**Background**

Homeowners and small clubs want even light along a dining table, kitchen island or billiard table from a single supply point in the ceiling. We need a three-light linear pendant in a traditional style: brass-coloured metalwork, and green shades that throw most of the light down but glow a little themselves. An electrician installs it once. After that it is worked from a wall switch.

**Goals**

- Overall length between 1.05 and 1.35 m; depth 350 mm at most.
- Three E27 lamps of up to 15 W each, on 220 to 240 V. A bulb 95 mm across and 135 mm long must not hang below the rim of its shade.
- Drop from ceiling to shade rims set on site: 1.2 m or less at the shortest, 1.5 m or more at the longest, in steps of 350 mm or less.
- Hangs plumb under ceilings that slope up to 45 degrees, and can be lined up with the table whichever way the ceiling runs. Once set, the heading holds against 2.5 N·m.
- One electrician can connect it with both hands free.
- Bulbs and shades come off from below without tools, and the three lamps can be stripped in any order.

**Constraints**

- 1,500 a year, in a few lots, from a lamp maker's metal shop that has no deep-drawing press.
- Mass 9 kg at most, without bulbs.
- Dry indoor rooms, IP20, to IEC 60598-1. The suspension must hold four times the pendant's own mass, and a lampholder must not turn when a bulb is screwed in with 2 N·m.
- It fixes to a ceiling box with screws 50 to 89 mm apart, or to plugs in the ceiling, and hides an opening up to 120 mm across. The house cable brings live, neutral and earth.

## Design

**What the pendant has to carry**

1. **Loads.** A glass dome 305 mm across and 3 mm thick weighs about 1.0 kg (135,000 mm² × 3 mm × 2.5 g/cm³). With the metalwork I plan for 8 kg in all, so the suspension test is 4 × 8 × 9.81 = 314 N, taken as 320 N. A complete outer head is about 1.7 kg, taken as 70 N at four times its weight. Shades may come off in any order, so the worst imbalance is one end shade hanging alone: 1.0 kg × 452 mm / (5.1 kg × 730 mm) = 0.12, a lean of about 7 degrees.

**One point on a sloping ceiling**

2. **One rod, not two.** Two rods 800 mm apart would stop the bar from turning. Under a 45 degree ceiling, with the bar running down the slope, they would also have to differ by 800 mm in length. One rod on a swivel suits every slope in the brief. With the bar down the slope, the ceiling is 605 mm lower at the pendant's end, which still leaves it above the outer heads at the shortest drop.

3. **A ball with a slot.** A hook and ring would hang plumb too, but could not hold a heading. I use a hollow 12.4 mm ball in a body whose throat narrows to 11 mm, both in C45 steel.
   - A slot 9.2 mm wide lets the 9 mm neck swing out to 90 degrees. The fitter turns it downhill before tightening the plug's nut.
   - The flared throat allows 15 degrees any other way, twice the 7 needed.
   - About 15 mm² of seat remains beside the slots: 320 / 15 = 21 MPa with the rod straight down. Swung into the slot, it loads the lips, which is still to be worked out.
   - A riveted pin runs in a second slot. It lets the ball lean but not spin.

4. **Aim below the ball.** The slot must face downhill, so the heading needs its own joint. The upper hub turns on the M13 × 1 thread of a spindle. An M5 set screw locks it: 3 kN × 0.15 × (5.9 + 6.5) mm = 5.6 N·m. A finger on the spindle meets an M4 stop screw after 252 degrees, so the wires can't be twisted off.

5. **Drop by screwed rods.** A telescopic rod would hang the lamp on a friction clamp. Screwed 16 mm tubes can't slip. One 42 mm and one 315 mm rod are fitted, and two more long ones lie in the carton, giving 1,064, 1,106, 1,379, 1,421 or 1,694 mm. About 700 mm of spare lead lies coiled in the canopy; the longest drop uses 588 mm of it.

**Keeping three heads in line**

6. **A braced frame.** A plain bar on each side would be strong enough itself, but its root would put 17 N × 0.417 m = 7 N·m into the 1 mm wall of the middle housing. So each 18 mm bar hangs from a post 281 mm out, held by a curved arm from the upper hub. A small arm from the lower hub steadies it at 74 mm.
   - At four times the head's weight the post takes 70 × 378.5 / 207 = 128 N.
   - The bar sees 70 N × 171.5 mm / 115 mm³ = 104 MPa at the post's hole, with the tee's support ignored.
   - Both are mild steel, which yields at 235 MPa. The arm's bend and its spacer at the hub need sums of their own before release. The two sides are equal, so the bar balances.

7. **Housings that can't turn on the bar.** The bar ends are coped to the 72 mm housings, and a hollow M10 screw pulls each housing against its cope. This keeps the lamp axes parallel. The inner copes leave 0.4 mm a side, so that the middle housing can slide up between the bars.

**Glass, bulbs and heat**

8. **Cased glass shades.** Enamelled steel would not break, but it would not glow either. Green glass lined with white does both jobs. At 140 mm high, the shade leaves the largest bulb 8.5 mm above the rim.

9. **Glass between sponges.** A hand-tightened ring squeezes two 2 mm silicone sponge washers by 0.5 mm each. The 42 mm glass hole clears the 40 mm holder barrel, and a sponge strip lines the housing's rim. The glass can expand and touches no metal.

10. **The holder's hanging.** Each holder hangs on an open-sided steel strap, the hickey, which lets the wires out sideways. Locknuts fix it to a central M10 nipple.

**Wiring it alone**

11. **Ceiling side.** A 4 mm galvanised steel bracket has slots for screws 50 to 138 mm apart. The lamp hangs from its hook on a 1.5 mm steel rope, 130 mm low, while the cores are connected. The 180 mm canopy then lifts over the bracket's ears and takes two M4 screws. These carry 160 N each in the test, which is 160 / (4 × 1) = 40 MPa on the canopy's sheet. With box screws 50 mm apart, the bracket's slotted strap sees 160 N × 61 mm / 55 mm³ = 177 MPa, and more on a slope. DX51D has no assured yield point, so a stouter strap or a structural grade must be chosen.

12. **Wires.** Three 1.8 mm cores fit in a 5 mm glass sleeve, and the sleeve passes 7 mm bores. In the middle housing two splices feed the holders in parallel and a third joins the earth cores. These reach the hickeys, and toothed washers carry the earth on to the housings and frame. Bracket and canopy have earth screws of their own.

**Making**

- *Canopy, housings, bowls, lids, cones:* spun from DC01 sheet, 1 or 0.6 mm. Spinning needs no drawing press. It asks for one thickness, inside corners of at least two thicknesses, and shapes that never narrow toward the rim.
- *Rods, stems, bars:* sawn tube. The rods' 12 mm bore is the core size for M13 × 1. The bars are coped on a mill.
- *Arms:* bent tube with straight ends.
- *Hubs, tees, posts, spacers, arm balls, bushes:* turned mild steel, the outer tees and posts then milled, with 0.1 mm play in machined brazing sockets and 0.25 mm in raw tube bores. Spacers and posts are bored so that air and plating liquor leave the arms.
- *Swivel body, ball stud and spindle:* turned, then milled. The swivel's plug is only turned; its pin is turned, then riveted in.
- *Collar, seat rings, finials:* turned brass.
- *Bracket, hickeys, load washer:* cut from flat steel; the first two are bent to an inside radius of one thickness.
- *Curved washers:* sintered, 6,000 a year, with one outline along the pressing direction.
- *Shade washers:* die-cut.
- *Bought:* shades, lampholders, shade rings, nipples, nuts, screws, toothed washers, terminal block, cord grip, splices, safety rope, sponge strip.

**Assembly**

1. Braze two half frames, join them to the hubs and stem, then plate the frame as one piece.
2. Set the middle cap under the lower hub and screw in its nipple. Slide in the housings and start the bar screws by hand.
3. Fit the outer heads' nipples. Tighten the centre nuts, then the bar screws.
4. Build each hickey with its earth lug and holder on the bench, and screw it in. Pull in and splice the wires, then close the outer caps with their finials.
5. Fit spindle, stop screw, set screw, rods (hand-tight), swivel and canopy. Test earth, insulation and light.
6. On site: set the drop with the rods, screw them up with thread lock, fix the bracket, hang the lamp on its hook, connect it, lift the canopy, aim the bar, then fit shades and bulbs.

**Check against the brief**

| Target | Verdict |
|---|---|
| Length, depth | Met: 1,210 mm (1,050 to 1,350) and 305 mm (350 at most) |
| Three E27, 15 W each | Holders rated 250 V, 4 A; temperatures to be tested |
| Bulb above the shade's rim | Met, by 8.5 mm |
| Drop | Met: 1,064 mm (1,200 at most) to 1,694 mm (1,500 at least), largest step 273 mm (350 at most) |
| 45 degree ceiling | Swings to 90 degrees, but a slot turned 5 degrees off downhill leaves the lamp up to 5 × sin 45° = 3.5 degrees out of plumb; the wider slot (below) must allow for that too |
| Lining up | Met: 252 degrees, where a symmetrical bar needs 180 |
| Heading holds 2.5 N·m | 5.6 N·m worked out at the set screw; the rod joints rely on thread lock; to be tested |
| Both hands free | Met: the lamp hangs on a rope that bears 1.3 kN, against 82 N |
| Shades off by hand, in any order | Met under a level ceiling (leans 7 of 15 degrees); missed under a sloping one (below) |
| 1,500 a year, no deep drawing | Met: all 13 shells are spun |
| Mass 9 kg | About 8 kg as modelled, or 8.4 kg with the two further rods; whether the stouter swivel and rods (below) keep within the 0.6 kg left is to be checked |
| Four times the mass | To be tested once the bracket is stronger, above all the slotted swivel body: 320 N, or 330 N with the two further rods |
| Holder against 2 N·m | To be tested |
| Ceiling box, 120 mm opening | Sizes met: slots for 50 to 138 mm, canopy 180 mm; the bracket's strength is open (point 11) |
| IP20, IEC 60598-1 | To be tested |

Weak spots of the slim 16 mm swivel, as modelled here, of which the first two must go before release:

- Under a sloping ceiling the neck lies in the slot and can't lean across it. One end shade alone then beds in the slot's lip, by an estimated 0.1 to 0.3 mm. The ball stays held. The slot must be wide enough for the neck to lean across it by more than the 7 degrees needed, and the ball must grow with it; whether the lips then hold four times the mass has to be worked out.
- A sideways push of roughly 25 N at the bar starts to yield the swivel (an estimate). It does not bear a hand's full push. As the lamp hangs over people, swivel and rods must grow until they do, at the longest drop too, and be tested for it.
- With the ball tilted, the wires pass a 6 mm notch instead of a 7 mm bore. The 5 mm sleeve still fits.

design.py (build123d, millimetres) builds the pieces and their assembly, and ends with product, the parts list, where each made piece names the folder of its shop programs. Its other words: bodies: what moves as one, the first standing still; joins: how the copies of a body hold; joints: a tree, each at 0 in the pose drawn; after: joints that move first; holds_by: the pair that keeps a setting, or hand, or load; stops: copies that meet at the end of a range; cables: drawn only; order: each copy with the way it comes from, and how far; show: about six seconds of the product at work; stands: false if it is held, hung or bolted down; mounted: what a wall, door or bench holds; comes_out: pulls right out; slack: loose by nature, but captive; carries: the load of its use; yearly: how many are made in a year; spec: the ratings, loads, sizes and flows of such a product; turn: leaves its place by turning. Part 1 of 2:

FILE: design.py
"""Three-light linear pendant: a brass-plated steel frame with green glass domes."""
from math import atan, cos, degrees, radians, sin, sqrt, tan

from build123d import *


# ---- Layout: the bar runs along y, the shades' rims lie at z = 0
PITCH = 452.5
BAR_Z, CEILING_Z = 200, 1106
POST_Y, ARM_Y, YOKE_Y = 281, 38, 74
LOWER_HUB_Z, HUB_BASE_Z = 320, 511
BRAZE_GAP, TUBE_GAP = 0.1, 0.25  # on the diameter, in a machined hole and in a tube's raw bore

# ---- Lamp threads M10 x 1 and M13 x 1, and their hardware
M10, M13, FINE = 10, 13, 1
M10_CLEAR, WIRE_BORE = 10.2, 7
NUT_AF, NUT_H, LOCK_T = {M10: 14, M13: 17}, 4, 1
LUG_T, STAR_T = 1, 1.5
ROD_NIPPLE, BAR_NIPPLE, SHORT_NIPPLE, OUTER_NIPPLE, MIDDLE_NIPPLE = 30, 16, 20, 100, 130
ROD_TAP, RELIEF = 17, 2
GRIP_D, GRIP_H, GRIP_TAP, CORE_D, SLEEVE_D = 17, 22, 10, 1.8, 5

# ---- Shade, E27 holder and G95 bulb
SHADE_D, SHADE_H, SHADE_R = 305, 140, 153
GLASS, SHADE_FLAT, SHADE_HOLE = 3, 74, 42
PAD_D, PAD_HOLE, PAD_T, SQUEEZE = 56, 40.5, 2, 0.5
CUSHION_T, CUSHION_H, CUSHION_LIP = 3, 10, 1.5  # sponge strip in the housing's rim, which keeps the glass off the steel
BARREL_D, BARREL_H, BARREL_PITCH, HOLDER_H, HOLDER_TAP = 40, 23, 2.5, 55, 9
E27_D, E27_PITCH, E27_DEPTH = 26.4, 3.63, 25  # IEC 60061 E27
BULB_D, BULB_L = 95, 135
STRAP_T, STRAP_R = 4, 4  # hickey and bracket
HICKEY_H, HICKEY_W, HICKEY_BACK, HICKEY_TOE, HICKEY_EARTH = 29, 18, 15, 23, 18
SADDLE_D, SADDLE_T = 17, 4
BAR_HOLE = 12  # lets the middle housing rise or fall by 1 until its cap is tight
COPE_PLAY = 0.4  # a side: the middle housing slides up between the bars, and its nipples then draw the springy frame in

# ---- Spun shells: the inside, from the flat end to the rim, as (radius, depth, corner radius)
SHELL_T, CAP_T = 1, 0.6  # canopy and housings; bowls, lids and cones
BODY_R, CANOPY_R = 35, 89
HOUSING = [(BODY_R, 0, 2), (BODY_R, 25.5, 3), (40, 26, 2), (40, 39, 3), (46, 44.5, 12), (48.5, 55, 3), (56, 56, 2), (56, 76)]
BOWL = [(37.5, 0, 1.6), (37.5, 14, 2.4), (45.7, 18.5, 10), (45.7, 30)]
LID = [(26, 0, 10), (38, 3.5, 1.6), (38, 7.5, 2.4), (44, 12.5, 10), (45, 20, 2.4), (46.6, 21.5, 1.6), (46.6, 26)]
CONE = [(12.5, 0, 1.6), (19, 7.5, 30), (24, 16, 3), (24, 19.5)]
CANOPY = [(24, 0, 2), (27, 8, 8), (48, 10, 2), (49.5, 23, 11), (68, 25.5, 2), (69, 42, 25), (83, 58, 3), (CANOPY_R, 58, 2), (CANOPY_R, 81)]
BOWL_HOLE, LID_SEAT = 20, 21.25  # the bowl clears the locknut, and its rim seats in the lid's band

# ---- Tubes
BAR_D, BAR_WALL = 18, 1
ROD_D, ROD_WALL, SHORT_ROD = 16, 2, 42
STEM_D, STEM_WALL = 14, 1.5
ARM_D, ARM_WALL, ARM_R, ARM_BEND, ARM_TOP, ARM_FOOT = 15, 1, 250, 84, 566, 261
YOKE_D, YOKE_WALL, YOKE_R, YOKE_Z = 10, 1, 30, 345
YOKE_START, PEG_Z, SOCKET_FLOOR = 10, 7, 2  # from the axes of hub, bar and post
BUSH_L, BUSH_Y = 12, 37.5
SPACER_Z, PEG_D = 550, 6
VENT_D, DRAIN_D, DRAIN_Z = 3, 7, 47  # air and plating liquor leave the arms through spacer and post

# ---- Turned pieces: the outside from the foot up, as (radius, height) or (radius, height, arc: + bead, - cove)
STEM_PEG = (STEM_D - 2 * STEM_WALL - TUBE_GAP) / 2
ARM_PEG = (ARM_D - 2 * ARM_WALL - TUBE_GAP) / 2
HUB_R, HUB_BORE, HUB_BORE_DEPTH, HUB_H, HUB_LIP = 24.5, 43, 30, 67.5, 19.5
HUB_PEG = (HUB_BORE - BRAZE_GAP) / 2
FUNNEL = [(19.5, HUB_LIP + 5), (WIRE_BORE / 2, 10)]  # leads the wires through the hub's base
LOWER_HUB_H, LOWER_HUB_TAP, RING_H, FINIAL_TAP = 67, 14, 8, 9.5
TEE_R, TEE_FLAT, POST_R = 15, 12, 9
SPACER_L = ARM_Y - ARM_D / 2 - HUB_R
FINIAL = [(6.5, 0), (6.5, 2.5), (9, 2.5), (10, 3.5, 1), (9, 4.5, 1), (0, 17.5, 18)]
SEAT_RING = [(12.5, 0), (12.5, 1), (9, RING_H, 20)]
HUB_CUP = [(HUB_R, 0), (HUB_R, 39), (22, 41.5, 2.5), (9.5, 41.5), (9.5, HUB_H - 0.5), (9, HUB_H)]
HUB_BASE = [(STEM_PEG, -8), (STEM_PEG, 0), (7, 0), (7.5, 4), (9.5, 7, 3.5), (10.5, 9), (24, 17, -24), (25, 18, 1), (25, HUB_LIP), (HUB_PEG, HUB_LIP), (HUB_PEG, HUB_LIP + 5)]
LOWER_HUB = [(9, 0), (10, 1, 1), (19, 9, -12), (20, 10, 1), (20, 12), (19.5, 13), (19.5, 37), (20, 38), (20, 39), (18.5, 40.5, 1.5), (13, 44, -8), (10, 50, 14), (7, 54, -5),
             (7, 62.5), (8.5, 65, -3), (8.5, 66), (7.5, LOWER_HUB_H, 1), (STEM_PEG, LOWER_HUB_H), (STEM_PEG, LOWER_HUB_H + 8)]
POST = [(YOKE_D / 2, PEG_Z - TEE_FLAT), (YOKE_D / 2, 0), (POST_R, 0), (POST_R, 66), (8, 67, 1), (7, 67), (6, 70, -1.8), (8.5, 76, 8.5), (0, 84.5, 8.5)]
ARM_BALL = [(ARM_PEG, -6), (ARM_PEG, 0), (7.5, 0), (7.5, 2), (6.5, 3, 1), (6, 3), (5, 6.4, -2), (7.5, 12, 7.5), (0, 19.5, 7.5)]
SPACER = [(PEG_D / 2, -3), (PEG_D / 2, 0), (4.5, 0), (4.5, SPACER_L, 5.5), (PEG_D / 2, SPACER_L), (PEG_D / 2, SPACER_L + 2.5)]
INNER_TEE = [(sqrt(TEE_R**2 - 11**2), -11), (sqrt(TEE_R**2 - 11**2), 11, TEE_R)]
OUTER_TEE = [(11.5, -34), (12.5, -32, 2.5), (11.5, -30, 2.5), (10.5, -27, -5), (10.5, -20), (11.5, -17.5, -3.5), (12, -16.5, 1.5), (12, -9), (12, 9, TEE_R),
             (12, 16.5), (11.5, 17.5, 1.5), (10.5, 20, -3.5), (10.5, 27), (11.5, 30, -5), (12.5, 32, 2.5), (11.5, 34, 2.5)]

# ---- Swivel: heights from the ball's centre
BALL_Z, SWIVEL_TURN, TILT, LEAN = 990, 20, 90, 15  # the rod tilts through the slot, and leans any way in the throat
SWIVEL_R, SWIVEL_FOOT, SWIVEL_TOP, PLUG_SEAT, COLLAR_TOP, COLLAR_H = 8, -10, 23, 34, -13, 22
BALL_R, SEAT_R, NECK_R, SLOT_W, NOTCH_W = 6.2, 6.25, 4.5, 9.2, 6
THROAT = [(7.35, SWIVEL_FOOT), (5.5, -3.1)]  # passes the stud's thread, and flares by the lean
M14, SWIVEL_TAP, PLUG_NOSE, PLUG_END, SPIGOT_L = 14, 15, 5.5, 56, 15
STUD_THREAD, STUD_L = 11, 14  # in the collar: the stud's plain nose is screwed down tight on the hole's flat floor
STUD_END, COLLAR_TAP = COLLAR_TOP - STUD_L, STUD_THREAD + 1.5 * FINE
SWIVEL_BODY = [(SWIVEL_R - 0.2, SWIVEL_FOOT), (SWIVEL_R, SWIVEL_FOOT + 0.2), (SWIVEL_R, SWIVEL_TOP)]
BALL_STUD = [(4.4, STUD_END), (4.4, COLLAR_TOP - STUD_THREAD - 0.6), (M10 / 2, COLLAR_TOP - STUD_THREAD), (M10 / 2, COLLAR_TOP), (NECK_R, COLLAR_TOP + 0.5),
             (NECK_R, -sqrt(BALL_R**2 - NECK_R**2)), (BALL_R, 0, BALL_R), (4.3, sqrt(BALL_R**2 - 4.3**2), BALL_R)]
SWIVEL_PLUG = [(6.1, PLUG_NOSE), (6.1, PLUG_NOSE + 3.1), (M14 / 2, PLUG_NOSE + 4), (M14 / 2, SWIVEL_TOP), (SWIVEL_R, SWIVEL_TOP), (SWIVEL_R, PLUG_SEAT),
               (M13 / 2, PLUG_SEAT), (M13 / 2, PLUG_END - 0.7), (5.8, PLUG_END)]
WAIST_D, WAIST_Z, WAIST_H = 13, 24.5, 8.3
COLLAR = [(5.8, -SPIGOT_L), (M13 / 2, 0.7 - SPIGOT_L), (M13 / 2, 0), (9.5, 0), (10, 0.5), (10, COLLAR_H - 1), (9, COLLAR_H, 1)]

# ---- The ball's pin: a solid shoulder rivet on a flat, whose head lets the ball lean, but not spin
PIN_D, PIN_HEAD, PIN_SHANK, PIN_SEAT, PIN_SLOT_W, PIN_SLOT_L = 4.5, 2.2, 3.5, 5.7, 4.6, 9
RECESS_D, RECESS_Z = 8, -2.6  # its tail is upset into this on a mandrel, flush with the wires' bore

# ---- The plug is clamped in the canopy's load washer, with the slot toward the foot of a sloping ceiling
LOAD_WASHER_D, LOAD_T, M13_CLEAR, CANOPY_HOLE, LOAD_EARTH = 44, 5, 13.2, 16.4, 17.5

# ---- Aim: the hub turns on the spindle's thread, a set screw locks it, and a finger meets a stop screw. Heights from the hub's top
FLANGE_H, FLANGE_BORE, FLANGE_DEPTH, SPINDLE_THREAD, HUB_TAP = 3, 16.2, 4, -16.5, 18
TAIL_R, FINGER_ROOT, SPINDLE_END, FINGER_ANGLE = 5.9, -30.5, -36, 30
SCREWS_TURN, LOCK_Z, LOCK_D, LOCK_L, LOCK_PITCH = 135, -22, 5, 5, 0.8  # ISO 4026
STOP_Z, STOP_D, STOP_L, STOP_HEAD, STOP_SUNK = -33.5, 4, 20, 8.96, 0.5  # ISO 10642
SPINDLE = [(TAIL_R, SPINDLE_END), (TAIL_R, SPINDLE_THREAD - 0.6), (M13 / 2, SPINDLE_THREAD), (M13 / 2, -FLANGE_H), (ROD_D / 2, -FLANGE_H), (ROD_D / 2, 0),
           (M13 / 2, 0), (M13 / 2, SPIGOT_L - 0.7), (5.8, SPIGOT_L)]
TURN = round(180 - FINGER_ANGLE - degrees(atan(STOP_D / 2 / (HUB_R - STOP_SUNK - STOP_L + 0.12 * STOP_D))))

# ---- Ceiling bracket
CANOPY_TURN, RIM_HOLE = 60, 10
BRACKET_W, EAR_W, EAR_H, TAPER_X = 26, 14, 20, (72, 80)
EAR_X, LEAD_IN = 88.2, (2.5, 4)  # the ears' corners clear the canopy by 0.5, and their bevelled ends lead it on
CABLE_HOLE, SLOT_X, SLOT_D, SCREW_X = 16, (22, 72), 5.5, 66  # the house's cable; slots for a ceiling box (50 to 89 between screws) or for plugs
WING_W, WING_Y, BLOCK_Y, EARTH_Y = 20, 36, 30, -19
BLOCK_POLE, BLOCK_W, BLOCK_H = 10, 20, 16.5
HOOK_Y, HOOK_H, HOOK_MOUTH, HOOK_FLOOR, HOOK_GAP = -38, 34, (17, 21.5), 28, 6  # the lamp hangs here by its safety wire while it is wired
ROPE_D, LOOP_R, EYE_T = 1.5, 8, 1.5

# ---- Heights that follow from the stack
PAD_GAP = PAD_T - SQUEEZE
HOLDER_Z = SHADE_H + PAD_GAP - BARREL_H
HOLDER_TOP = HOLDER_Z + HOLDER_H
HICKEY_Z = HOLDER_TOP + NUT_H
HEAD_Z = HICKEY_Z + HICKEY_H + NUT_H + LOCK_T
SKIRT_Z = HEAD_Z - HOUSING[-1][1]
BOWL_Z = HEAD_Z + SHELL_T + CAP_T
LID_Z = BOWL_Z + BOWL[-1][1] + LID_SEAT
CONE_Z = LID_Z + CAP_T + CONE[-1][1]
RING_Z = CONE_Z + CAP_T
FINIAL_Z = RING_Z + RING_H
NIPPLE_Z, HOLDER_NIPPLE_Z = HEAD_Z - 11, HOLDER_TOP - HOLDER_TAP + 1
STEM_Z = LOWER_HUB_Z + LOWER_HUB_H
HUB_Z = HUB_BASE_Z + HUB_LIP
ROD_Z = HUB_Z + HUB_H
COLLAR_Z = BALL_Z + COLLAR_TOP - COLLAR_H
SEAM_Z = COLLAR_Z - SHORT_ROD
CANOPY_Z = BALL_Z + PLUG_SEAT
EYE_Z = CANOPY_Z + LOAD_T + LOCK_T + NUT_H
GRIP_Z = EYE_Z + EYE_T + NUT_H
EAR_HOLE_Z = CEILING_Z - CANOPY_Z - CANOPY[-1][1] + RIM_HOLE
LONG_ROD, STEM_L, SHORT_STEM = SEAM_Z - ROD_Z, HUB_BASE_Z - STEM_Z, LOWER_HUB_Z - FINIAL_Z
COPE_R, BAR_SEAT = BODY_R + SHELL_T, BODY_R - SADDLE_T - LOCK_T
ARM_WAY = Vector(0, sin(radians(ARM_BEND)), -cos(radians(ARM_BEND)))
ARM_RUN = (POST_Y - ARM_Y - ARM_R * (1 - cos(radians(ARM_BEND)))) / ARM_WAY.Y
ARM_DROP = ARM_TOP - ARM_FOOT - ARM_R * ARM_WAY.Y + ARM_RUN * ARM_WAY.Z
SOCKET_Z = ARM_FOOT - BAR_Z - TEE_FLAT
FOOT = (Align.CENTER, Align.CENTER, Align.MIN)
RADIAL = Rot(0, 0, SCREWS_TURN) * Rot(0, 90, 0)  # +z out of the hub, along its two screws


def half_section(profile):
    """The face between a turned outline and its axis."""
    points = [(0, profile[0][1]), *profile, (0, profile[-1][1]), (0, profile[0][1])]
    with BuildSketch(Plane.XZ) as section:
        with BuildLine():
            for a, b in zip(points, points[1:]):
                if len(b) == 3:
                    RadiusArc(a[:2], b[:2], -b[2])
                elif a[:2] != b:
                    Line(a[:2], b)
        make_face()
    return section.sketch


def wall_line(profile):
    """The inside of a spun shell, from its axis to its rim."""
    with BuildLine() as inside:
        FilletPolyline((0, 0), *[p[:2] for p in profile], radius=[p[2] for p in profile[:-1]])
    return inside.wire()


def make_shell(profile, thickness, hole=M10_CLEAR):
    with BuildPart() as shell:
        with BuildSketch(Plane.XZ):
            with BuildLine():
                add(wall_line(profile))
                offset(amount=thickness, side=Side.RIGHT)
            make_face()
        revolve(axis=Axis.Z)
        Hole(hole / 2)
    return shell.part


def drilled(d, depth):
    """A blind hole up from z = 0, with the drill's 118 degree point."""
    with BuildPart() as hole:
        add(half_section([(d / 2, 0), (d / 2, depth), (0, depth + d / 2 / tan(radians(59)))]))
        revolve(axis=Axis.Z)
    return hole.part


def ring(outside, bore, height):
    with BuildPart() as tube:
        with BuildSketch():
            Circle(outside / 2)
            Circle(bore / 2, mode=Mode.SUBTRACT)
        extrude(amount=height)
    return tube.part


def countersink(d):
    """A 90 degree cone, d across at z = 0, that points down."""
    with BuildPart() as cone:
        Cone(0, d / 2, d / 2, align=(Align.CENTER, Align.CENTER, Align.MAX))
    return cone.part


# ---- Ceiling
def strap_section(plane, *corners):
    """A bent strap, from the corners of its outside."""
    with BuildSketch(plane) as section:
        with BuildLine():
            FilletPolyline(*corners, radius=STRAP_R + STRAP_T)
            offset(amount=STRAP_T, side=Side.RIGHT)
        make_face()
    return section.sketch


def bracket_plan():
    with BuildSketch() as plan:
        half = [(TAPER_X[0], BRACKET_W / 2), (TAPER_X[1], EAR_W / 2), (EAR_X, EAR_W / 2)]
        Polygon((0, 0), (EAR_X, 0), *half[::-1], (0, BRACKET_W / 2), align=None)
        mirror(about=Plane.XZ)
        with Locations((sum(SLOT_X) / 2, 0)):
            SlotOverall(SLOT_X[1] - SLOT_X[0], SLOT_D, mode=Mode.SUBTRACT)
        mirror(about=Plane.YZ)
    return plan.sketch


def hook_notch():
    with BuildSketch(Plane.XZ) as notch:
        with Locations((0, -HOOK_FLOOR + HOOK_GAP / 2)):
            Circle(HOOK_GAP / 2)
            Rectangle(HOOK_GAP, HOOK_FLOOR - HOOK_GAP / 2 - HOOK_MOUTH[0], align=(Align.CENTER, Align.MIN))
        with Locations((0, -HOOK_MOUTH[1])):
            Rectangle(WING_W, HOOK_MOUTH[1] - HOOK_MOUTH[0], align=(Align.MIN, Align.MIN))
    return notch.sketch


def make_ceiling_bracket():
    with BuildPart() as bracket:
        extrude(strap_section(Plane.XZ, (-EAR_X, -EAR_H), (-EAR_X, 0), (EAR_X, 0), (EAR_X, -EAR_H)), amount=BRACKET_W / 2, both=True)
        extrude(bracket_plan(), amount=EAR_H, both=True, mode=Mode.INTERSECT)
        with BuildSketch(Plane.XZ):
            Polygon((EAR_X - LEAD_IN[0], -EAR_H), (EAR_X, -EAR_H), (EAR_X, LEAD_IN[1] - EAR_H), align=None)
            mirror(about=Plane.YZ)
        extrude(amount=EAR_W, both=True, mode=Mode.SUBTRACT)
        extrude(strap_section(Plane.YZ, (HOOK_Y, -HOOK_H), (HOOK_Y, 0), (WING_Y, 0)), amount=WING_W / 2, both=True)
        extrude(hook_notch(), amount=-HOOK_Y, both=True, mode=Mode.SUBTRACT)
        Hole(CABLE_HOLE / 2)
        with Locations((-BLOCK_POLE / 2, BLOCK_Y), (BLOCK_POLE / 2, BLOCK_Y)):
            Hole(3 / 2)  # M3, terminal block
        with Locations((0, EARTH_Y)):
            Hole(4 / 2)  # M4, earth
        with Locations(Pos(0, 0, -EAR_HOLE_Z) * Rot(0, 90, 0)):
            Hole(4 / 2)  # M4, canopy screws
    return bracket.part


def make_canopy():
    with BuildPart() as canopy:
        add(make_shell(CANOPY, SHELL_T, CANOPY_HOLE))
        with Locations(Pos(0, 0, CANOPY[-1][1] - RIM_HOLE) * Rot(0, 90, 0)):
            Hole(4.5 / 2)
    return canopy.part


def make_load_washer():
    with BuildPart() as washer:
        add(ring(LOAD_WASHER_D, M13_CLEAR, LOAD_T))
        with Locations((0, LOAD_EARTH)):
            Hole(4 / 2)  # M4, earth
    return washer.part


# ---- Swivel and rods
def make_swivel_body():
    with BuildPart() as body:
        add(half_section(SWIVEL_BODY))
        revolve(axis=Axis.Z)
        add(half_section([*THROAT, (THROAT[-1][0], 0)]))
        revolve(axis=Axis.Z, mode=Mode.SUBTRACT)
        with Locations((0, 0, SEAT_R - BALL_R)):
            Sphere(SEAT_R, mode=Mode.SUBTRACT)  # the ball's seat
            Cylinder(SEAT_R, SWIVEL_TOP, align=FOOT, mode=Mode.SUBTRACT)
        with Locations((0, 0, SWIVEL_TOP)):
            Hole(M14 / 2, SWIVEL_TAP)  # M14 x 1
            Hole((M14 - FINE) / 2, SWIVEL_TAP + RELIEF)
        with BuildSketch(Plane.YZ):
            with Locations((0, NECK_R - SWIVEL_TOP / 2)):
                SlotOverall(SWIVEL_TOP, SLOT_W, rotation=90)
        extrude(amount=SWIVEL_R, mode=Mode.SUBTRACT)
        with BuildSketch(Plane.XZ):
            SlotOverall(PIN_SLOT_L, PIN_SLOT_W, rotation=90)
        extrude(amount=-SWIVEL_R, mode=Mode.SUBTRACT)  # for the pin's head
    return body.part


def make_ball_stud():
    with BuildPart() as stud:
        add(half_section(BALL_STUD))
        revolve(axis=Axis.Z)
        Hole(WIRE_BORE / 2)
        with BuildSketch(Plane.YZ):
            with Locations((0, BALL_R - NOTCH_W / 2)):
                SlotOverall(2 * BALL_R, NOTCH_W, rotation=90)
        extrude(amount=BALL_R, mode=Mode.SUBTRACT)  # the wires' way out when tilted; a key holds the stud here to tighten the collar
        with Locations(Rot(-90, 0, 0) * Pos(0, 0, PIN_SEAT)):
            Cylinder(BALL_R, BALL_R, align=FOOT, mode=Mode.SUBTRACT)  # the pin's seat
            Hole(PIN_SHANK / 2, PIN_SEAT)
        with Locations(Pos(0, 0, BALL_R) * Rot(180, 0, 0)):
            add(drilled(RECESS_D, BALL_R - RECESS_Z), mode=Mode.SUBTRACT)
    return stud.part


def make_swivel_pin():  # as set
    bore = Pos(0, 0, -PIN_SEAT) * Rot(90, 0, 0)
    with BuildPart() as pin:
        with Locations((0, 0, -PIN_SEAT)):
            Cylinder(PIN_D / 2, PIN_SEAT, align=FOOT)
        with Locations(bore):
            Cylinder(RECESS_D / 2, 2 * PIN_D, mode=Mode.INTERSECT)
        add(half_section([(PIN_SHANK / 2, -PIN_SEAT), (PIN_SHANK / 2, 0), (PIN_D / 2, 0), (PIN_D / 2, PIN_HEAD)]))
        revolve(axis=Axis.Z)
        with Locations(bore):
            Cylinder(WIRE_BORE / 2, 2 * PIN_D, mode=Mode.SUBTRACT)
    return pin.part

def make_swivel_plug():
    with BuildPart() as plug:
        add(half_section(SWIVEL_PLUG))
        revolve(axis=Axis.Z)
        with Locations((0, 0, PLUG_SEAT)):
            Hole(WIRE_BORE / 2)
        with Locations((0, 0, SWIVEL_TOP - RELIEF)):
            add(ring(2 * M14, 2 * SWIVEL_PLUG[0][0], RELIEF), mode=Mode.SUBTRACT)
        with Locations((0, 0, WAIST_Z)):
            add(ring(2 * M14, WAIST_D, WAIST_H), mode=Mode.SUBTRACT)
    return plug.part

def make_collar():
    with BuildPart() as collar:
        add(half_section(COLLAR))
        revolve(axis=Axis.Z)
        Hole(WIRE_BORE / 2)
        with Locations((0, 0, -RELIEF)):
            add(ring(2 * M13, 2 * COLLAR[0][0], RELIEF), mode=Mode.SUBTRACT)
        with Locations((0, 0, COLLAR_H)):
            Hole(M10 / 2, COLLAR_TAP)  # M10 x 1
            Hole((M10 - FINE) / 2, STUD_L)
    return collar.part


def finger_plan():
    """The wedge that stays of the spindle's end."""
    return [(M13 * cos(radians(FINGER_ANGLE)), -M13 * sin(radians(FINGER_ANGLE))), (0, 0), (M13 * cos(radians(FINGER_ANGLE)), M13 * sin(radians(FINGER_ANGLE)))]


def make_aim_spindle():
    with BuildPart() as spindle:
        add(half_section(SPINDLE))
        revolve(axis=Axis.Z)
        Hole(WIRE_BORE / 2)
        with Locations((0, 0, 0), (0, 0, -FLANGE_H - RELIEF)):
            add(ring(2 * M13, 2 * SPINDLE[-1][0], RELIEF), mode=Mode.SUBTRACT)
        with BuildSketch(Plane.XY.offset(FINGER_ROOT)):
            Circle(M13 / 2)
            Polygon(*finger_plan()[::-1], align=None, mode=Mode.SUBTRACT)
        extrude(amount=SPINDLE_END - FINGER_ROOT, mode=Mode.SUBTRACT)
    return spindle.part


def make_rod(length):
    with BuildPart() as rod:
        add(ring(ROD_D, ROD_D - 2 * ROD_WALL, length))
        with Locations((0, 0, 0), (0, 0, length)):
            Cylinder(M13 / 2, 2 * ROD_TAP, mode=Mode.SUBTRACT)  # M13 x 1
    return rod.part


def make_long_rod():
    return make_rod(LONG_ROD)


def make_short_rod():
    return make_rod(SHORT_ROD)


# ---- Frame
def make_hub_cup():
    with BuildPart() as cup:
        add(half_section(HUB_CUP))
        revolve(axis=Axis.Z)
        Hole((M13 - FINE) / 2)
        Hole(HUB_BORE / 2, HUB_BORE_DEPTH)
        with Locations((0, 0, HUB_H)):
            Hole(M13 / 2, HUB_TAP)  # M13 x 1
            Hole(FLANGE_BORE / 2, FLANGE_DEPTH)
        for z, d in ((LOCK_Z, LOCK_D), (STOP_Z, STOP_D)):
            with Locations(Pos(0, 0, HUB_H + z) * RADIAL):
                Cylinder(d / 2, 2 * HUB_R, align=FOOT, mode=Mode.SUBTRACT)  # M5 and M4
        with Locations(Pos(0, 0, HUB_H + STOP_Z) * RADIAL * Pos(0, 0, HUB_R)):
            add(countersink(STOP_HEAD + 2 * STOP_SUNK), mode=Mode.SUBTRACT)
        with Locations(Pos(0, 0, SPACER_Z - HUB_Z) * Rot(90, 0, 0)):
            Hole((PEG_D + BRAZE_GAP) / 2)
    return cup.part


def make_hub_base():
    with BuildPart() as base:
        add(half_section(HUB_BASE))
        revolve(axis=Axis.Z)
        Hole(WIRE_BORE / 2)
        add(half_section(FUNNEL[::-1]))
        revolve(axis=Axis.Z, mode=Mode.SUBTRACT)
    return base.part


def make_lower_hub():
    with BuildPart() as hub:
        add(half_section(LOWER_HUB))
        revolve(axis=Axis.Z)
        Hole(WIRE_BORE / 2)
        Hole(M10 / 2, LOWER_HUB_TAP)  # M10 x 1
        add(drilled(M10 - FINE, LOWER_HUB_TAP + 3), mode=Mode.SUBTRACT)
        with Locations(Pos(0, 0, YOKE_Z - LOWER_HUB_Z) * Rot(90, 0, 0)):
            Hole((YOKE_D + BRAZE_GAP) / 2)
    return hub.part


def make_stem():
    return ring(STEM_D, STEM_D - 2 * STEM_WALL, STEM_L)


def make_short_stem():
    return ring(STEM_D, STEM_D - 2 * STEM_WALL, SHORT_STEM)


def make_bar():
    with BuildPart() as bar:
        with BuildSketch(Plane.XZ):
            Circle(BAR_D / 2)
            Circle(BAR_D / 2 - BAR_WALL, mode=Mode.SUBTRACT)
        extrude(amount=-PITCH)
        with Locations((0, COPE_PLAY), (0, PITCH)):
            Hole(COPE_R)  # coped to the housings, which so can't turn
        with Locations((0, YOKE_Y), (0, POST_Y)):
            Cylinder((YOKE_D + BRAZE_GAP) / 2, BAR_D, align=FOOT, mode=Mode.SUBTRACT)
    return bar.part


def make_bush():  # tapped M10 x 1
    return ring(BAR_D - 2 * BAR_WALL - TUBE_GAP, M10, BUSH_L)


def make_tee(profile):
    with BuildPart() as tee:
        add(half_section(profile))
        revolve(axis=Axis.Z)
        Hole((BAR_D + BRAZE_GAP) / 2)
        with Locations(Rot(-90, 0, 0)):
            Cylinder((YOKE_D + BRAZE_GAP) / 2, TEE_R, align=FOOT, mode=Mode.SUBTRACT)
    return tee.part


def make_inner_tee():
    return make_tee(INNER_TEE)


def make_outer_tee():
    with BuildPart() as tee:
        add(make_tee(OUTER_TEE))
        with BuildSketch(Plane.XZ.offset(-TEE_FLAT)):
            Circle(POST_R + 1)
        extrude(amount=-TEE_R, mode=Mode.SUBTRACT)  # the post's seat
    return tee.part


def make_post():
    with BuildPart() as post:
        add(half_section(POST))
        revolve(axis=Axis.Z)
        with BuildSketch(Plane((0, 0, SOCKET_Z), z_dir=-ARM_WAY).offset(SOCKET_FLOOR)):
            Circle((ARM_D + BRAZE_GAP) / 2)
        extrude(amount=POST_R, mode=Mode.SUBTRACT)  # the arm's socket
        with Locations((0, 0, POST[0][1])):
            add(drilled(DRAIN_D, DRAIN_Z - POST[0][1]), mode=Mode.SUBTRACT)
    return post.part


def make_arm():
    with BuildPart() as arm:
        with BuildLine(Plane.YZ):
            drop = Line((0, 0), (0, -ARM_DROP))
            bow = CenterArc((ARM_R, -ARM_DROP), ARM_R, 180, ARM_BEND)
            PolarLine(bow @ 1, ARM_RUN - SOCKET_FLOOR, ARM_BEND - 90)
        with BuildSketch():
            Circle(ARM_D / 2)
            Circle(ARM_D / 2 - ARM_WALL, mode=Mode.SUBTRACT)
        sweep()
        with Locations(Pos(0, 0, SPACER_Z - ARM_TOP) * Rot(90, 0, 0)):
            Cylinder((PEG_D + BRAZE_GAP) / 2, ARM_D, align=FOOT, mode=Mode.SUBTRACT)
    return arm.part


def make_small_arm():
    with BuildPart() as arm:
        with BuildLine(Plane.YZ):
            FilletPolyline((0, 0), (YOKE_Y - YOKE_START, 0), (YOKE_Y - YOKE_START, BAR_Z + PEG_Z - YOKE_Z), radius=YOKE_R)
        with BuildSketch(Plane.XZ):
            Circle(YOKE_D / 2)
            Circle(YOKE_D / 2 - YOKE_WALL, mode=Mode.SUBTRACT)
        sweep()
    return arm.part


def make_arm_ball():
    with BuildPart() as ball:
        add(half_section(ARM_BALL))
        revolve(axis=Axis.Z)
    return ball.part


def make_spacer():
    with BuildPart() as spacer:
        add(half_section(SPACER))
        revolve(axis=Axis.Z)
        Hole(VENT_D / 2)
    return spacer.part


# ---- Lamp heads
def make_housing(bars):
    with BuildPart() as housing:
        add(make_shell(HOUSING, SHELL_T))
        with Locations(*[Pos(0, 0, HEAD_Z - BAR_Z) * Rot(-90 * side, 0, 0) for side in bars]):
            Cylinder(BAR_HOLE / 2, 2 * BODY_R, align=FOOT, mode=Mode.SUBTRACT)
    return housing.part


def make_outer_housing():
    return make_housing([-1])


def make_middle_housing():
    return make_housing([-1, 1])


def make_cap_bowl():
    return make_shell(BOWL, CAP_T, BOWL_HOLE)


def make_cap_lid():
    return make_shell(LID, CAP_T)


def make_cone():
    return make_shell(CONE, CAP_T)


def make_seat_ring():
    with BuildPart() as seat:
        add(half_section(SEAT_RING))
        revolve(axis=Axis.Z)
        Hole(M10_CLEAR / 2)
    return seat.part


def make_finial():
    with BuildPart() as finial:
        add(half_section(FINIAL))
        revolve(axis=Axis.Z)
        Hole(M10 / 2, FINIAL_TAP)  # M10 x 1
        add(drilled(M10 - FINE, FINIAL_TAP + 1.5), mode=Mode.SUBTRACT)
    return finial.part


def make_hickey():
    with BuildPart() as hickey:
        extrude(strap_section(Plane.XZ, (HICKEY_TOE, 0), (-HICKEY_BACK, 0), (-HICKEY_BACK, HICKEY_H), (HICKEY_W / 2, HICKEY_H)), amount=HICKEY_W / 2, both=True)
        Hole(M10 / 2)  # M10 x 1
        with Locations((HICKEY_EARTH, 0)):
            Hole(4 / 2)  # M4, earth
    return hickey.part


def make_curved_washer():
    with BuildPart() as washer:
        add(ring(SADDLE_D, M10_CLEAR, SADDLE_T))
        with Locations(Pos(0, 0, SADDLE_T - BODY_R) * Rot(90, 0, 0)):
            Cylinder(BODY_R, 2 * SADDLE_D, mode=Mode.INTERSECT)
    return washer.part


def make_shade_washer():
    return ring(PAD_D, PAD_HOLE, PAD_T)


# ---- Bought pieces
def make_shade():
    with BuildPart() as shade:
        add(half_section([(SHADE_D / 2, 0), (SHADE_FLAT / 2, SHADE_H, SHADE_R)]))
        revolve(axis=Axis.Z)
        add(half_section([(SHADE_D / 2 - GLASS, 0), (SHADE_FLAT / 2 - 0.5, SHADE_H - GLASS, SHADE_R - GLASS)]))
        revolve(axis=Axis.Z, mode=Mode.SUBTRACT)
        Hole(SHADE_HOLE / 2)
    return shade.part


def make_lampholder():
    r, collar = BARREL_D / 2, PAD_D / 2
    with BuildPart() as holder:
        add(half_section([(r, 0), (r, BARREL_H), (collar, BARREL_H), (collar, BARREL_H + 3), (r, BARREL_H + 3), (r, HOLDER_H - 12), (r - 12, HOLDER_H, 12)]))
        revolve(axis=Axis.Z)
        Hole(E27_D / 2, E27_DEPTH)
        with Locations((0, 0, HOLDER_H)):
            Hole(M10 / 2, HOLDER_TAP)
            Hole(WIRE_BORE / 2, 2 * HOLDER_TAP)  # down to the push-in terminals
    return holder.part


def make_shade_ring():
    with BuildPart() as nut:
        add(half_section([(23, -10), (23, -2.5), (28.5, -2.5), (28.5, 0)]))
        revolve(axis=Axis.Z)
        Hole(BARREL_D / 2)
    return nut.part


def make_bulb():
    with BuildPart() as bulb:
        add(half_section([(16, BULB_D - 10), (16, BULB_L - E27_DEPTH - 4), (E27_D / 2, BULB_L - E27_DEPTH - 1), (E27_D / 2, BULB_L - 5), (5, BULB_L)]))
        revolve(axis=Axis.Z)
        with Locations((0, 0, BULB_D / 2)):
            Sphere(BULB_D / 2)
    return bulb.part


def make_locknut(d):
    with BuildPart() as nut:
        with BuildSketch():
            RegularPolygon(NUT_AF[d] / 2, 6, major_radius=False)
            Circle(d / 2, mode=Mode.SUBTRACT)
        extrude(amount=NUT_H)
    return nut.part


def make_bar_nipple():
    with BuildPart() as nipple:
        with BuildSketch():
            RegularPolygon(NUT_AF[M10] / 2, 6, major_radius=False, rotation=30)
        extrude(amount=-NUT_H)
        Cylinder(M10 / 2, BAR_NIPPLE, align=FOOT)
        Hole(WIRE_BORE / 2)
    return nipple.part


def make_socket_screw(d, length, key, head=None):
    with BuildPart() as screw:
        add(half_section([(0.38 * d, -length), (d / 2, 0.12 * d - length), (d / 2, 0)]))
        revolve(axis=Axis.Z)
        if head:
            add(countersink(head))
        with BuildSketch():
            RegularPolygon(key / 2, 6, major_radius=False)
        extrude(amount=-2, mode=Mode.SUBTRACT)
    return screw.part


def make_pan_screw(d, length, head_d, head_h):
    with BuildPart() as screw:
        add(half_section([(0.4 * d, -length), (d / 2, 0.12 * d - length), (d / 2, 0), (head_d / 2, 0), (head_d / 2, 0.4 * head_h), (0.3 * head_d, head_h, head_h)]))
        revolve(axis=Axis.Z)
        with BuildSketch(Plane.XY.offset(head_h)):
            Rectangle(d, d / 4)
            Rectangle(d / 4, d)
        extrude(amount=-0.6 * head_h, mode=Mode.SUBTRACT)
    return screw.part


def make_lug(eye, hole, thickness):
    with BuildPart() as lug:
        with BuildSketch():
            Circle(eye / 2)
            Rectangle(eye / 2 + 8, 4, align=(Align.MIN, Align.CENTER))
            Circle(hole / 2, mode=Mode.SUBTRACT)
        extrude(amount=thickness)
        with Locations((eye / 2 + 5, 0, 0)):
            Box(6, 4, 3, align=FOOT)  # crimp barrel
    return lug.part


def make_wire_loop():
    with BuildPart() as loop:
        Torus(LOOP_R + ROPE_D / 2, ROPE_D / 2, rotation=(0, 90, 0))
        with Locations((0, 0, -LOOP_R - 3.5)):
            Cylinder(2, 8)  # ferrule
    return loop.part


def make_terminal_block():
    with BuildPart() as block:
        Box(3 * BLOCK_POLE, BLOCK_W, BLOCK_H, align=FOOT)
        with GridLocations(BLOCK_POLE, 0, 2, 1):
            Hole(3.2 / 2)
        for side in (-1, 1):
            with Locations(Pos(0, side * BLOCK_W / 2, BLOCK_H / 2) * Rot(90, 0, 0)), GridLocations(BLOCK_POLE, 0, 3, 1):
                Cylinder(3.5 / 2, 8, mode=Mode.SUBTRACT)
    return block.part


def make_cord_grip():
    with BuildPart() as grip:
        add(half_section([(GRIP_D / 2, 0), (GRIP_D / 2, 13), (6, GRIP_H)]))
        revolve(axis=Axis.Z)
        Hole((SLEEVE_D - 0.2) / 2)
        Hole(M13 / 2, GRIP_TAP)
    return grip.part


def make_splice():
    with BuildPart() as splice:
        add(half_section([(4, 0), (4, 7), (2.5, 9), (2.5, 15), (0, 17.5, 2.5)]))
        revolve(axis=Axis.Z)
        Hole(6 / 2, 5)
    return splice.part


# ---- Places
SIDES = [Rot(0, 0, 180), Rot(0, 0, 0)]
HEADS = [Pos(0, y, 0) for y in (-PITCH, 0, PITCH)]
OUTER = HEADS[::2]
FLIP, ALONG_Y = Rot(0, 180, 0), Rot(-90, 0, 0)
BAR_ENDS = [side * end * Pos(0, 0, BAR_Z) * ALONG_Y for side in SIDES for end in (Pos(), Pos(0, PITCH, 0) * Rot(0, 0, 180))]  # +z from a housing's axis into its bar
SWIVEL = Pos(0, 0, BALL_Z) * Rot(0, 0, SWIVEL_TURN)
BRACKET = Pos(0, 0, CEILING_Z) * Rot(0, 0, CANOPY_TURN)
UNDER = BRACKET * Pos(0, 0, -STRAP_T) * Rot(180, 0, 0)
BLOCK = UNDER * Pos(0, -BLOCK_Y, 0)
LOOP = BRACKET * Pos(0, HOOK_Y + STRAP_T / 2, -HOOK_FLOOR - sqrt(LOOP_R**2 - (STRAP_T / 2) ** 2))
LOAD, EYE = [Pos(0, 0, z) * Rot(0, 0, SWIVEL_TURN + turn) for z, turn in ((CANOPY_Z, 0), (EYE_Z, 180))]
LOCK, STOP = [Pos(0, 0, ROD_Z + z) * RADIAL * Pos(0, 0, r) for z, r in ((LOCK_Z, TAIL_R + LOCK_L), (STOP_Z, HUB_R - STOP_SUNK))]
EARTHS = [*[head * Pos(HICKEY_EARTH, 0, HICKEY_Z) * Rot(180, 0, turn) for head, turn in zip(HEADS, (-90, -90, 90))],
          UNDER * Pos(0, -EARTH_Y, 0), LOAD * Pos(0, LOAD_EARTH, LOAD_T) * Rot(0, 0, 180)]
SPLICES = [Pos(x, y, HEAD_Z - 20) for x, y in ((-22, -15), (-22, 15), (22, 15))]
NUTS = [head * Pos(0, 0, z) for z in (HOLDER_TOP, HICKEY_Z + HICKEY_H, HEAD_Z + SHELL_T) for head in HEADS]
TOOTHED = [*[end * Pos(0, 0, BAR_SEAT) for end in BAR_ENDS], *[head * Pos(0, 0, HEAD_Z - LOCK_T) for head in HEADS]]
CUSHION_D = 2 * HOUSING[-1][0] - 0.1

if __name__ == "__main__":
    assembly = Compound(children=[
        BRACKET * make_ceiling_bracket(),  # Ceiling bracket-1
        *[UNDER * Pos(x, 0, 0) for x in (-SCREW_X, SCREW_X)] * make_pan_screw(4.8, 38, 9.1, 4),  # Ceiling screw
        BLOCK * make_terminal_block(),  # Terminal block-1
        *[BLOCK * Pos(x * BLOCK_POLE / 2, 0, BLOCK_H) for x in (-1, 1)] * make_pan_screw(3, 20, 5.6, 2.4),  # Block screw
        *EARTHS * ring(8, 4.3, STAR_T),  # Earth washer
        *[at * Pos(0, 0, STAR_T) for at in EARTHS] * make_lug(8, 4.3, LUG_T),  # Earth lug
        *[at * Pos(0, 0, STAR_T + LUG_T) for at in EARTHS] * make_pan_screw(4, 6, 8, 3.1),  # Earth screw
        Pos(0, 0, CANOPY_Z) * Rot(0, 0, CANOPY_TURN) * make_canopy(),  # Canopy-1
        *[BRACKET * side * Pos(CANOPY_R + SHELL_T, 0, -EAR_HOLE_Z) * Rot(0, 90, 0) for side in SIDES] * make_pan_screw(4, 8, 8, 3.1),  # Canopy screw
        LOAD * make_load_washer(),  # Load washer-1
        LOAD * Pos(0, 0, LOAD_T) * ring(20.5, M13_CLEAR, LOCK_T),  # Lock washer-1

        *[Pos(0, 0, z - NUT_H) for z in (EYE_Z, GRIP_Z)] * make_locknut(M13),  # Stud nut
        EYE * make_lug(19, M13_CLEAR, EYE_T),  # Wire eye-1
        LOOP * make_wire_loop(),  # Wire loop-1
        Pos(0, 0, GRIP_Z) * make_cord_grip(),  # Cord grip-1
        SWIVEL * make_swivel_plug(),  # Swivel plug-1
        SWIVEL * make_swivel_body(),  # Swivel body-1
        SWIVEL * ALONG_Y * Pos(0, 0, PIN_SEAT) * make_swivel_pin(),  # Swivel pin-1
        SWIVEL * make_ball_stud(),  # Ball stud-1
        Pos(0, 0, COLLAR_Z) * make_collar(),  # Collar-1

        Pos(0, 0, SEAM_Z) * make_short_rod(),  # Short rod-1
        Pos(0, 0, ROD_Z) * make_long_rod(),  # Long rod-1
        Pos(0, 0, SEAM_Z - ROD_NIPPLE / 2) * ring(M13, 10, ROD_NIPPLE),  # Rod nipple-1
        Pos(0, 0, ROD_Z) * Rot(0, 0, SCREWS_TURN + 180) * make_aim_spindle(),  # Aim spindle-1
        LOCK * make_socket_screw(LOCK_D, LOCK_L, 2.5),  # Lock screw-1
        STOP * make_socket_screw(STOP_D, STOP_L, 2.5, STOP_HEAD),  # Stop screw-1
        Pos(0, 0, HUB_Z) * make_hub_cup(),  # Hub cup-1
        Pos(0, 0, HUB_BASE_Z) * make_hub_base(),  # Hub base-1
        Pos(0, 0, STEM_Z) * make_stem(),  # Stem-1
        Pos(0, 0, LOWER_HUB_Z) * make_lower_hub(),  # Lower hub-1
        Pos(0, 0, FINIAL_Z) * make_short_stem(),  # Short stem-1
        *[side * Pos(0, 0, BAR_Z) for side in SIDES] * make_bar(),  # Bar
        *[end * Pos(0, 0, BUSH_Y) for end in BAR_ENDS] * make_bush(),  # Bush
        *[side * Pos(0, YOKE_Y, BAR_Z) * Rot(90, 0, 0) for side in SIDES] * make_inner_tee(),  # Inner tee
        *[side * Pos(0, POST_Y, BAR_Z) * Rot(90, 0, 0) for side in SIDES] * make_outer_tee(),  # Outer tee
        *[side * Pos(0, YOKE_START, YOKE_Z) for side in SIDES] * make_small_arm(),  # Small arm
        *[side * Pos(0, POST_Y, BAR_Z + TEE_FLAT) for side in SIDES] * make_post(),  # Post
        *[side * Pos(0, ARM_Y, ARM_TOP) for side in SIDES] * make_arm(),  # Arm
        *[side * Pos(0, ARM_Y, ARM_TOP) for side in SIDES] * make_arm_ball(),  # Arm ball
        *[side * Pos(0, HUB_R, SPACER_Z) * ALONG_Y for side in SIDES] * make_spacer(),  # Spacer
        *[side * Pos(0, PITCH, HEAD_Z) * FLIP for side in SIDES] * make_outer_housing(),  # Outer housing
        Pos(0, 0, HEAD_Z) * FLIP * make_middle_housing(),  # Middle housing-1
        *[end * Pos(0, 0, BODY_R - SADDLE_T) for end in BAR_ENDS] * make_curved_washer(),  # Curved washer
        *[end * Pos(0, 0, BAR_SEAT) for end in BAR_ENDS] * make_bar_nipple(),  # Bar nipple
        *TOOTHED * ring(18, 10.5, LOCK_T),  # Toothed washer
        *[head * Pos(0, 0, HOLDER_NIPPLE_Z) for head in HEADS] * ring(M10, WIRE_BORE, SHORT_NIPPLE),  # Short nipple
        *[head * Pos(0, 0, NIPPLE_Z) for head in OUTER] * ring(M10, WIRE_BORE, OUTER_NIPPLE),  # Outer nipple
        Pos(0, 0, NIPPLE_Z) * ring(M10, WIRE_BORE, MIDDLE_NIPPLE),  # Middle nipple-1
        *NUTS * make_locknut(M10),  # Locknut
        *[head * Pos(0, 0, HICKEY_Z) for head in HEADS] * make_hickey(),  # Hickey
        *[head * Pos(0, 0, BOWL_Z) for head in HEADS] * make_cap_bowl(),  # Cap bowl
        *[head * Pos(0, 0, LID_Z) * FLIP for head in HEADS] * make_cap_lid(),  # Cap lid
        *[head * Pos(0, 0, CONE_Z) * FLIP for head in HEADS] * make_cone(),  # Cone
        *[head * Pos(0, 0, RING_Z) for head in HEADS] * make_seat_ring(),  # Seat ring
        *[head * Pos(0, 0, FINIAL_Z) for head in OUTER] * make_finial(),  # Finial
        *SPLICES * make_splice(),  # Splice
        *[head * Pos(0, 0, HOLDER_Z) for head in HEADS] * make_lampholder(),  # Lampholder
        *[head * Pos(0, 0, z - SQUEEZE / 2) for z in (SHADE_H, SHADE_H - GLASS - PAD_GAP) for head in HEADS] * make_shade_washer(),  # Shade washer
        *[head * Pos(0, 0, SKIRT_Z - CUSHION_LIP) for head in HEADS] * ring(CUSHION_D, CUSHION_D - 2 * CUSHION_T, CUSHION_H),  # Rim cushion
        *HEADS * make_shade(),  # Shade
        *[head * Pos(0, 0, SHADE_H - GLASS - PAD_GAP) for head in HEADS] * make_shade_ring(),  # Shade ring
        *[head * Pos(0, 0, HOLDER_Z + E27_DEPTH - BULB_L) for head in HEADS] * make_bulb(),  # Bulb
    ])


def thread(male, d, z0, z1, pitch=FINE):
    return {"male": male, "d": d, "pitch": pitch, "from": [0, 0, z0], "to": [0, 0, z1]}


def made(material, finish, *names, **more):
    return {name: {"folder": name.lower().replace(" ", "_"), "material": material, "finish": finish, "threads": THREADS.get(name, []), **more} for name in names}


def nipple(d, length):
    return {"bought": f"lamp nipple M{d}x1 x {length}", "material": "steel", "finish": "zinc steel", "threads": [thread(True, d, 0, length)]}


def wire(colour, *stops, d=CORE_D):
    """A heat-resistant core of 0.75 mm2, or a sleeve."""
    return {"d": d, "finish": f"{colour} plastic", "through": [list(stop) for stop in stops]}


def stop(body, place, point, way):
    return body, (place * Pos(*point)).position, (place * Pos(*way)).position - place.position


def pole(k):
    return stop("ceiling", BLOCK, (k * BLOCK_POLE, 4 - BLOCK_W / 2, BLOCK_H / 2), (0, -1, 0))


def lug(n, way):
    return stop("lamp" if n < 3 else "ceiling", EARTHS[n], (12, 0, STAR_T + 1.5), (way, 0, 0))


def coil(r, depth, start, quarters, pitch=2):
    """Slack that lies wound in the canopy, from the angle start on."""
    return [stop("ceiling", UNDER * Rot(0, 0, start - 90 * k), (r, 0, depth + k * pitch / 4), (0, -1, 0)) for k in range(quarters + 1)]


def down_rod(x, y):
    return [(body, (x, y, z), DOWN) for body, z in (("ceiling", GRIP_Z + GRIP_H + 2), ("ceiling", BALL_Z + 8), ("rod", BALL_Z - 8), ("lamp", HUB_Z), ("lamp", NIPPLE_Z))]


def along_bar(x, z, side):
    return [("lamp", (x, side * y, BAR_Z + z), (0, side, 0)) for y in (BAR_SEAT - 6, PITCH - BAR_SEAT + 6)]


def lead(x, y):
    """The sleeve, or a core at x, y in it, through 700 of slack for the further rods, into the middle hickey."""
    return [*coil(58 + x, 20 + y, -135, 8, SLEEVE_D + 1), stop("ceiling", UNDER, (-25, x, 28 + y), (1, 0, 0)), *down_rod(x, y)]


def splice(n, way):
    return stop("lamp", SPLICES[n], (0, 0, 5), way)


def under_splice(n, way):
    """Where cores turn between the middle hickey and a splice: way 1 toward the splice, -1 away from it."""
    x, y, _ = SPLICES[n].position
    return "lamp", (0.75 * x, 1.1 * y, BAR_Z - 15), (way * x, 0, 0)


def to_splice(n, side):
    return [("lamp", (0, 11 * side, BAR_Z - 8), (0, side, -0.3)), under_splice(n, 1), splice(n, UP)]


def from_splice(n, x, z, head):
    """One core from a splice toward head -1, 0 or 1; the outer ones run inside the bars."""
    across = [("lamp", (SPLICES[n].position.X / 4, 14 * head, BAR_Z - 12), (0, head, 0.5)), *along_bar(x, z, head)] if head else []
    return [splice(n, DOWN), under_splice(n, -1), *across]


def tail(n, x, head):
    return [*from_splice(n, x, -0.6, head), *[("lamp", (x, head * PITCH, z), DOWN) for z in (HOLDER_NIPPLE_Z + SHORT_NIPPLE, HOLDER_TOP - 2 * HOLDER_TAP)]]


def earth_tail(head):
    return [*from_splice(2, 0, 1.2, head), stop("lamp", EARTHS[head + 1], (19, 0, -2), (0, 0, 1)), lug(head + 1, -1)]


def put(names, way=None, travel=None, **more):
    return {"put": names.split(", "), **({"from": way, "travel": travel} if way else {}), **more}


def half_frame(n, s):
    inward, outward = (0, -s, 0), (0, s, 0)
    return {"group": f"half frame {n}", "steps": [
        put(f"Bar-{n}"), put(f"Bush-{2 * n - 1}", inward, 20), put(f"Bush-{2 * n}", outward, 20),
        put(f"Inner tee-{n}", inward, 60), put(f"Outer tee-{n}", outward, 180), put(f"Small arm-{n}, Post-{n}", UP, 20),
        put(f"Arm-{n}", (0, -s * ARM_WAY.Y, -ARM_WAY.Z), 15), put(f"Arm ball-{n}", UP, 15), put(f"Spacer-{n}", inward, 10)]}


def bar_end(n, s):
    """The headed nipple goes in from inside the housing, with its two washers on it."""
    steps = [put(f"Bar nipple-{n}"), *[put(f"{name}-{n}", (0, -s, 0), 20) for name in ("Toothed washer", "Curved washer")]]
    return [{"group": f"bar end {n}", "steps": steps}, put(f"@bar end {n}", path=[(0, s * 13, 0), (0, 0, -90)])]


def holder(n):
    """Earth screw and holder's cap are tightened on the hickey before it goes into the housing."""
    steps = [put(f"Hickey-{n}"), *earth(n, DOWN), *[put(f"{name}-{n}", DOWN, 60) for name in ("Short nipple", "Locknut", "Lampholder")]]
    return [{"group": f"holder {n}", "steps": steps}, put(f"@holder {n}", DOWN, 90)]


def earth(n, way):
    return [put(f"Earth {name}-{n}", way, 90) for name in ("washer", "lug", "screw")]


def copies(name, *numbers):
    return ", ".join(f"{name}-{n}" for n in numbers)


UP, DOWN = (0, 0, 1), (0, 0, -1)
STEEL, FREE_STEEL, C45, RIVET_STEEL = "mild steel S235", "free-cutting steel 11SMnPb30", "steel C45", "cold-heading steel C10C"
SHEET, STRIP, BRASS = "steel DC01", "galvanised steel DX51D", "brass C360"
PIN_WAY = (SWIVEL * ALONG_Y).z_axis.direction
EAR_WAY, SCREW_WAY = BRACKET.x_axis.direction, RADIAL.z_axis.direction
UNSCREWED = -6 * 360  # six turns clear the holder's mouth, though its thread lets go after about four
LAMP = {"Hub cup": 1, "Stop screw": 1, "Hub base": 1, "Stem": 1, "Lower hub": 1, "Short stem": 1,
        "Bar": 2, "Bush": 4, "Inner tee": 2, "Outer tee": 2, "Small arm": 2, "Post": 2, "Arm": 2, "Arm ball": 2, "Spacer": 2, "Outer housing": 2, "Middle housing": 1,
        "Curved washer": 4, "Bar nipple": 4, "Toothed washer": 7, "Short nipple": 3, "Outer nipple": 2, "Middle nipple": 1, "Locknut": 9, "Hickey": 3,
        "Earth washer": 3, "Earth lug": 3, "Earth screw": 3, "Cap bowl": 3, "Cap lid": 3, "Cone": 3, "Seat ring": 3, "Finial": 2, "Splice": 3,
        "Lampholder": 3, "Rim cushion": 3, "Shade washer": 6, "Shade": 3, "Shade ring": 3}
THREADS = {"Swivel plug": [thread(True, M14, SWIVEL_PLUG[2][1], SWIVEL_TOP - RELIEF), thread(True, M13, PLUG_SEAT + RELIEF, PLUG_END)],
           "Swivel body": [thread(False, M14, SWIVEL_TOP - SWIVEL_TAP, SWIVEL_TOP)], "Ball stud": [thread(True, M10, COLLAR_TOP - STUD_THREAD, COLLAR_TOP)],
           "Collar": [thread(True, M13, -SPIGOT_L, -RELIEF), thread(False, M10, COLLAR_H - COLLAR_TAP, COLLAR_H)],
           "Aim spindle": [thread(True, M13, RELIEF, SPIGOT_L), thread(True, M13, SPINDLE_THREAD, -FLANGE_H - RELIEF)],
           "Hub cup": [thread(False, M13, HUB_H - HUB_TAP, HUB_H - FLANGE_DEPTH)],
           **{name: [thread(False, M13, z, z + ROD_TAP) for z in (0, length - ROD_TAP)] for name, length in (("Short rod", SHORT_ROD), ("Long rod", LONG_ROD))},
           "Lower hub": [thread(False, M10, 0, LOWER_HUB_TAP)], "Bush": [thread(False, M10, 0, BUSH_L)], "Finial": [thread(False, M10, 0, FINIAL_TAP)],
           "Hickey": [thread(False, M10, z, z + STRAP_T) for z in (0, HICKEY_H - STRAP_T)]}
BRAZED = [("Inner tee", "Bar"), ("Outer tee", "Bar"), ("Small arm", "Inner tee"), ("Post", "Outer tee"), ("Arm", "Post"), ("Arm ball", "Arm"), ("Spacer", "Arm")]

product = {
    "name": "Three-light linear pendant",
    "yearly": 1500,
    "pieces": {
        **made(SHEET, "brass", "Canopy", "Outer housing", "Middle housing", "Cap bowl", "Cap lid", "Cone"),
        # The fitter sets the drop by rods. Two more long rods with their nipples lie in the carton: it is 1064, 1106, 1379, 1421 or 1694
        **made(STEEL, "brass", "Short rod", "Long rod", "Hub cup", "Hub base", "Stem", "Lower hub", "Short stem", "Bar", "Inner tee", "Outer tee",
               "Small arm", "Post", "Arm", "Arm ball", "Spacer", "Bush", "Load washer"),
        **made(BRASS, "brass", "Collar", "Seat ring", "Finial"), **made(C45, "brass", "Swivel body", "Ball stud"),
        **made(FREE_STEEL, "brass", "Swivel plug", "Aim spindle"), **made(RIVET_STEEL, "brass", "Swivel pin", set=True),
        **made(STRIP, "zinc steel", "Ceiling bracket"), **made(STEEL, "zinc steel", "Hickey"), **made("sintered steel", "zinc steel", "Curved washer"),
        **made("silicone", "white plastic", "Shade washer"),  # closed-cell silicone sponge, which a hand squeezes by a quarter
        "Shade": {"bought": "cased glass dome shade 305 x 140, 42 hole", "material": "glass", "finish": "#5aa30a plastic", "inside": "#fff3dc plastic"},
        "Bulb": {"bought": "LED globe bulb G95 E27 230 V 8 W", "material": "glass", "finish": "#ffe9bf plastic", "grams": 60,
                 "threads": [thread(True, E27_D, BULB_L - E27_DEPTH, BULB_L - 5, E27_PITCH)]},
        # The holder's cap is screwed on and locked first, and its wired body then snaps in; it is drawn as one piece
        "Lampholder": {"bought": "E27 lampholder 250 V 4 A T210, threaded barrel with collar, M10x1 cap with locking screw", "material": "PBT-GF30 V0", "finish": "white plastic", "grams": 35,
                       "threads": [thread(False, E27_D, 0, E27_DEPTH, E27_PITCH), thread(True, BARREL_D, 0, BARREL_H, BARREL_PITCH), thread(False, M10, HOLDER_H - HOLDER_TAP, HOLDER_H)]},
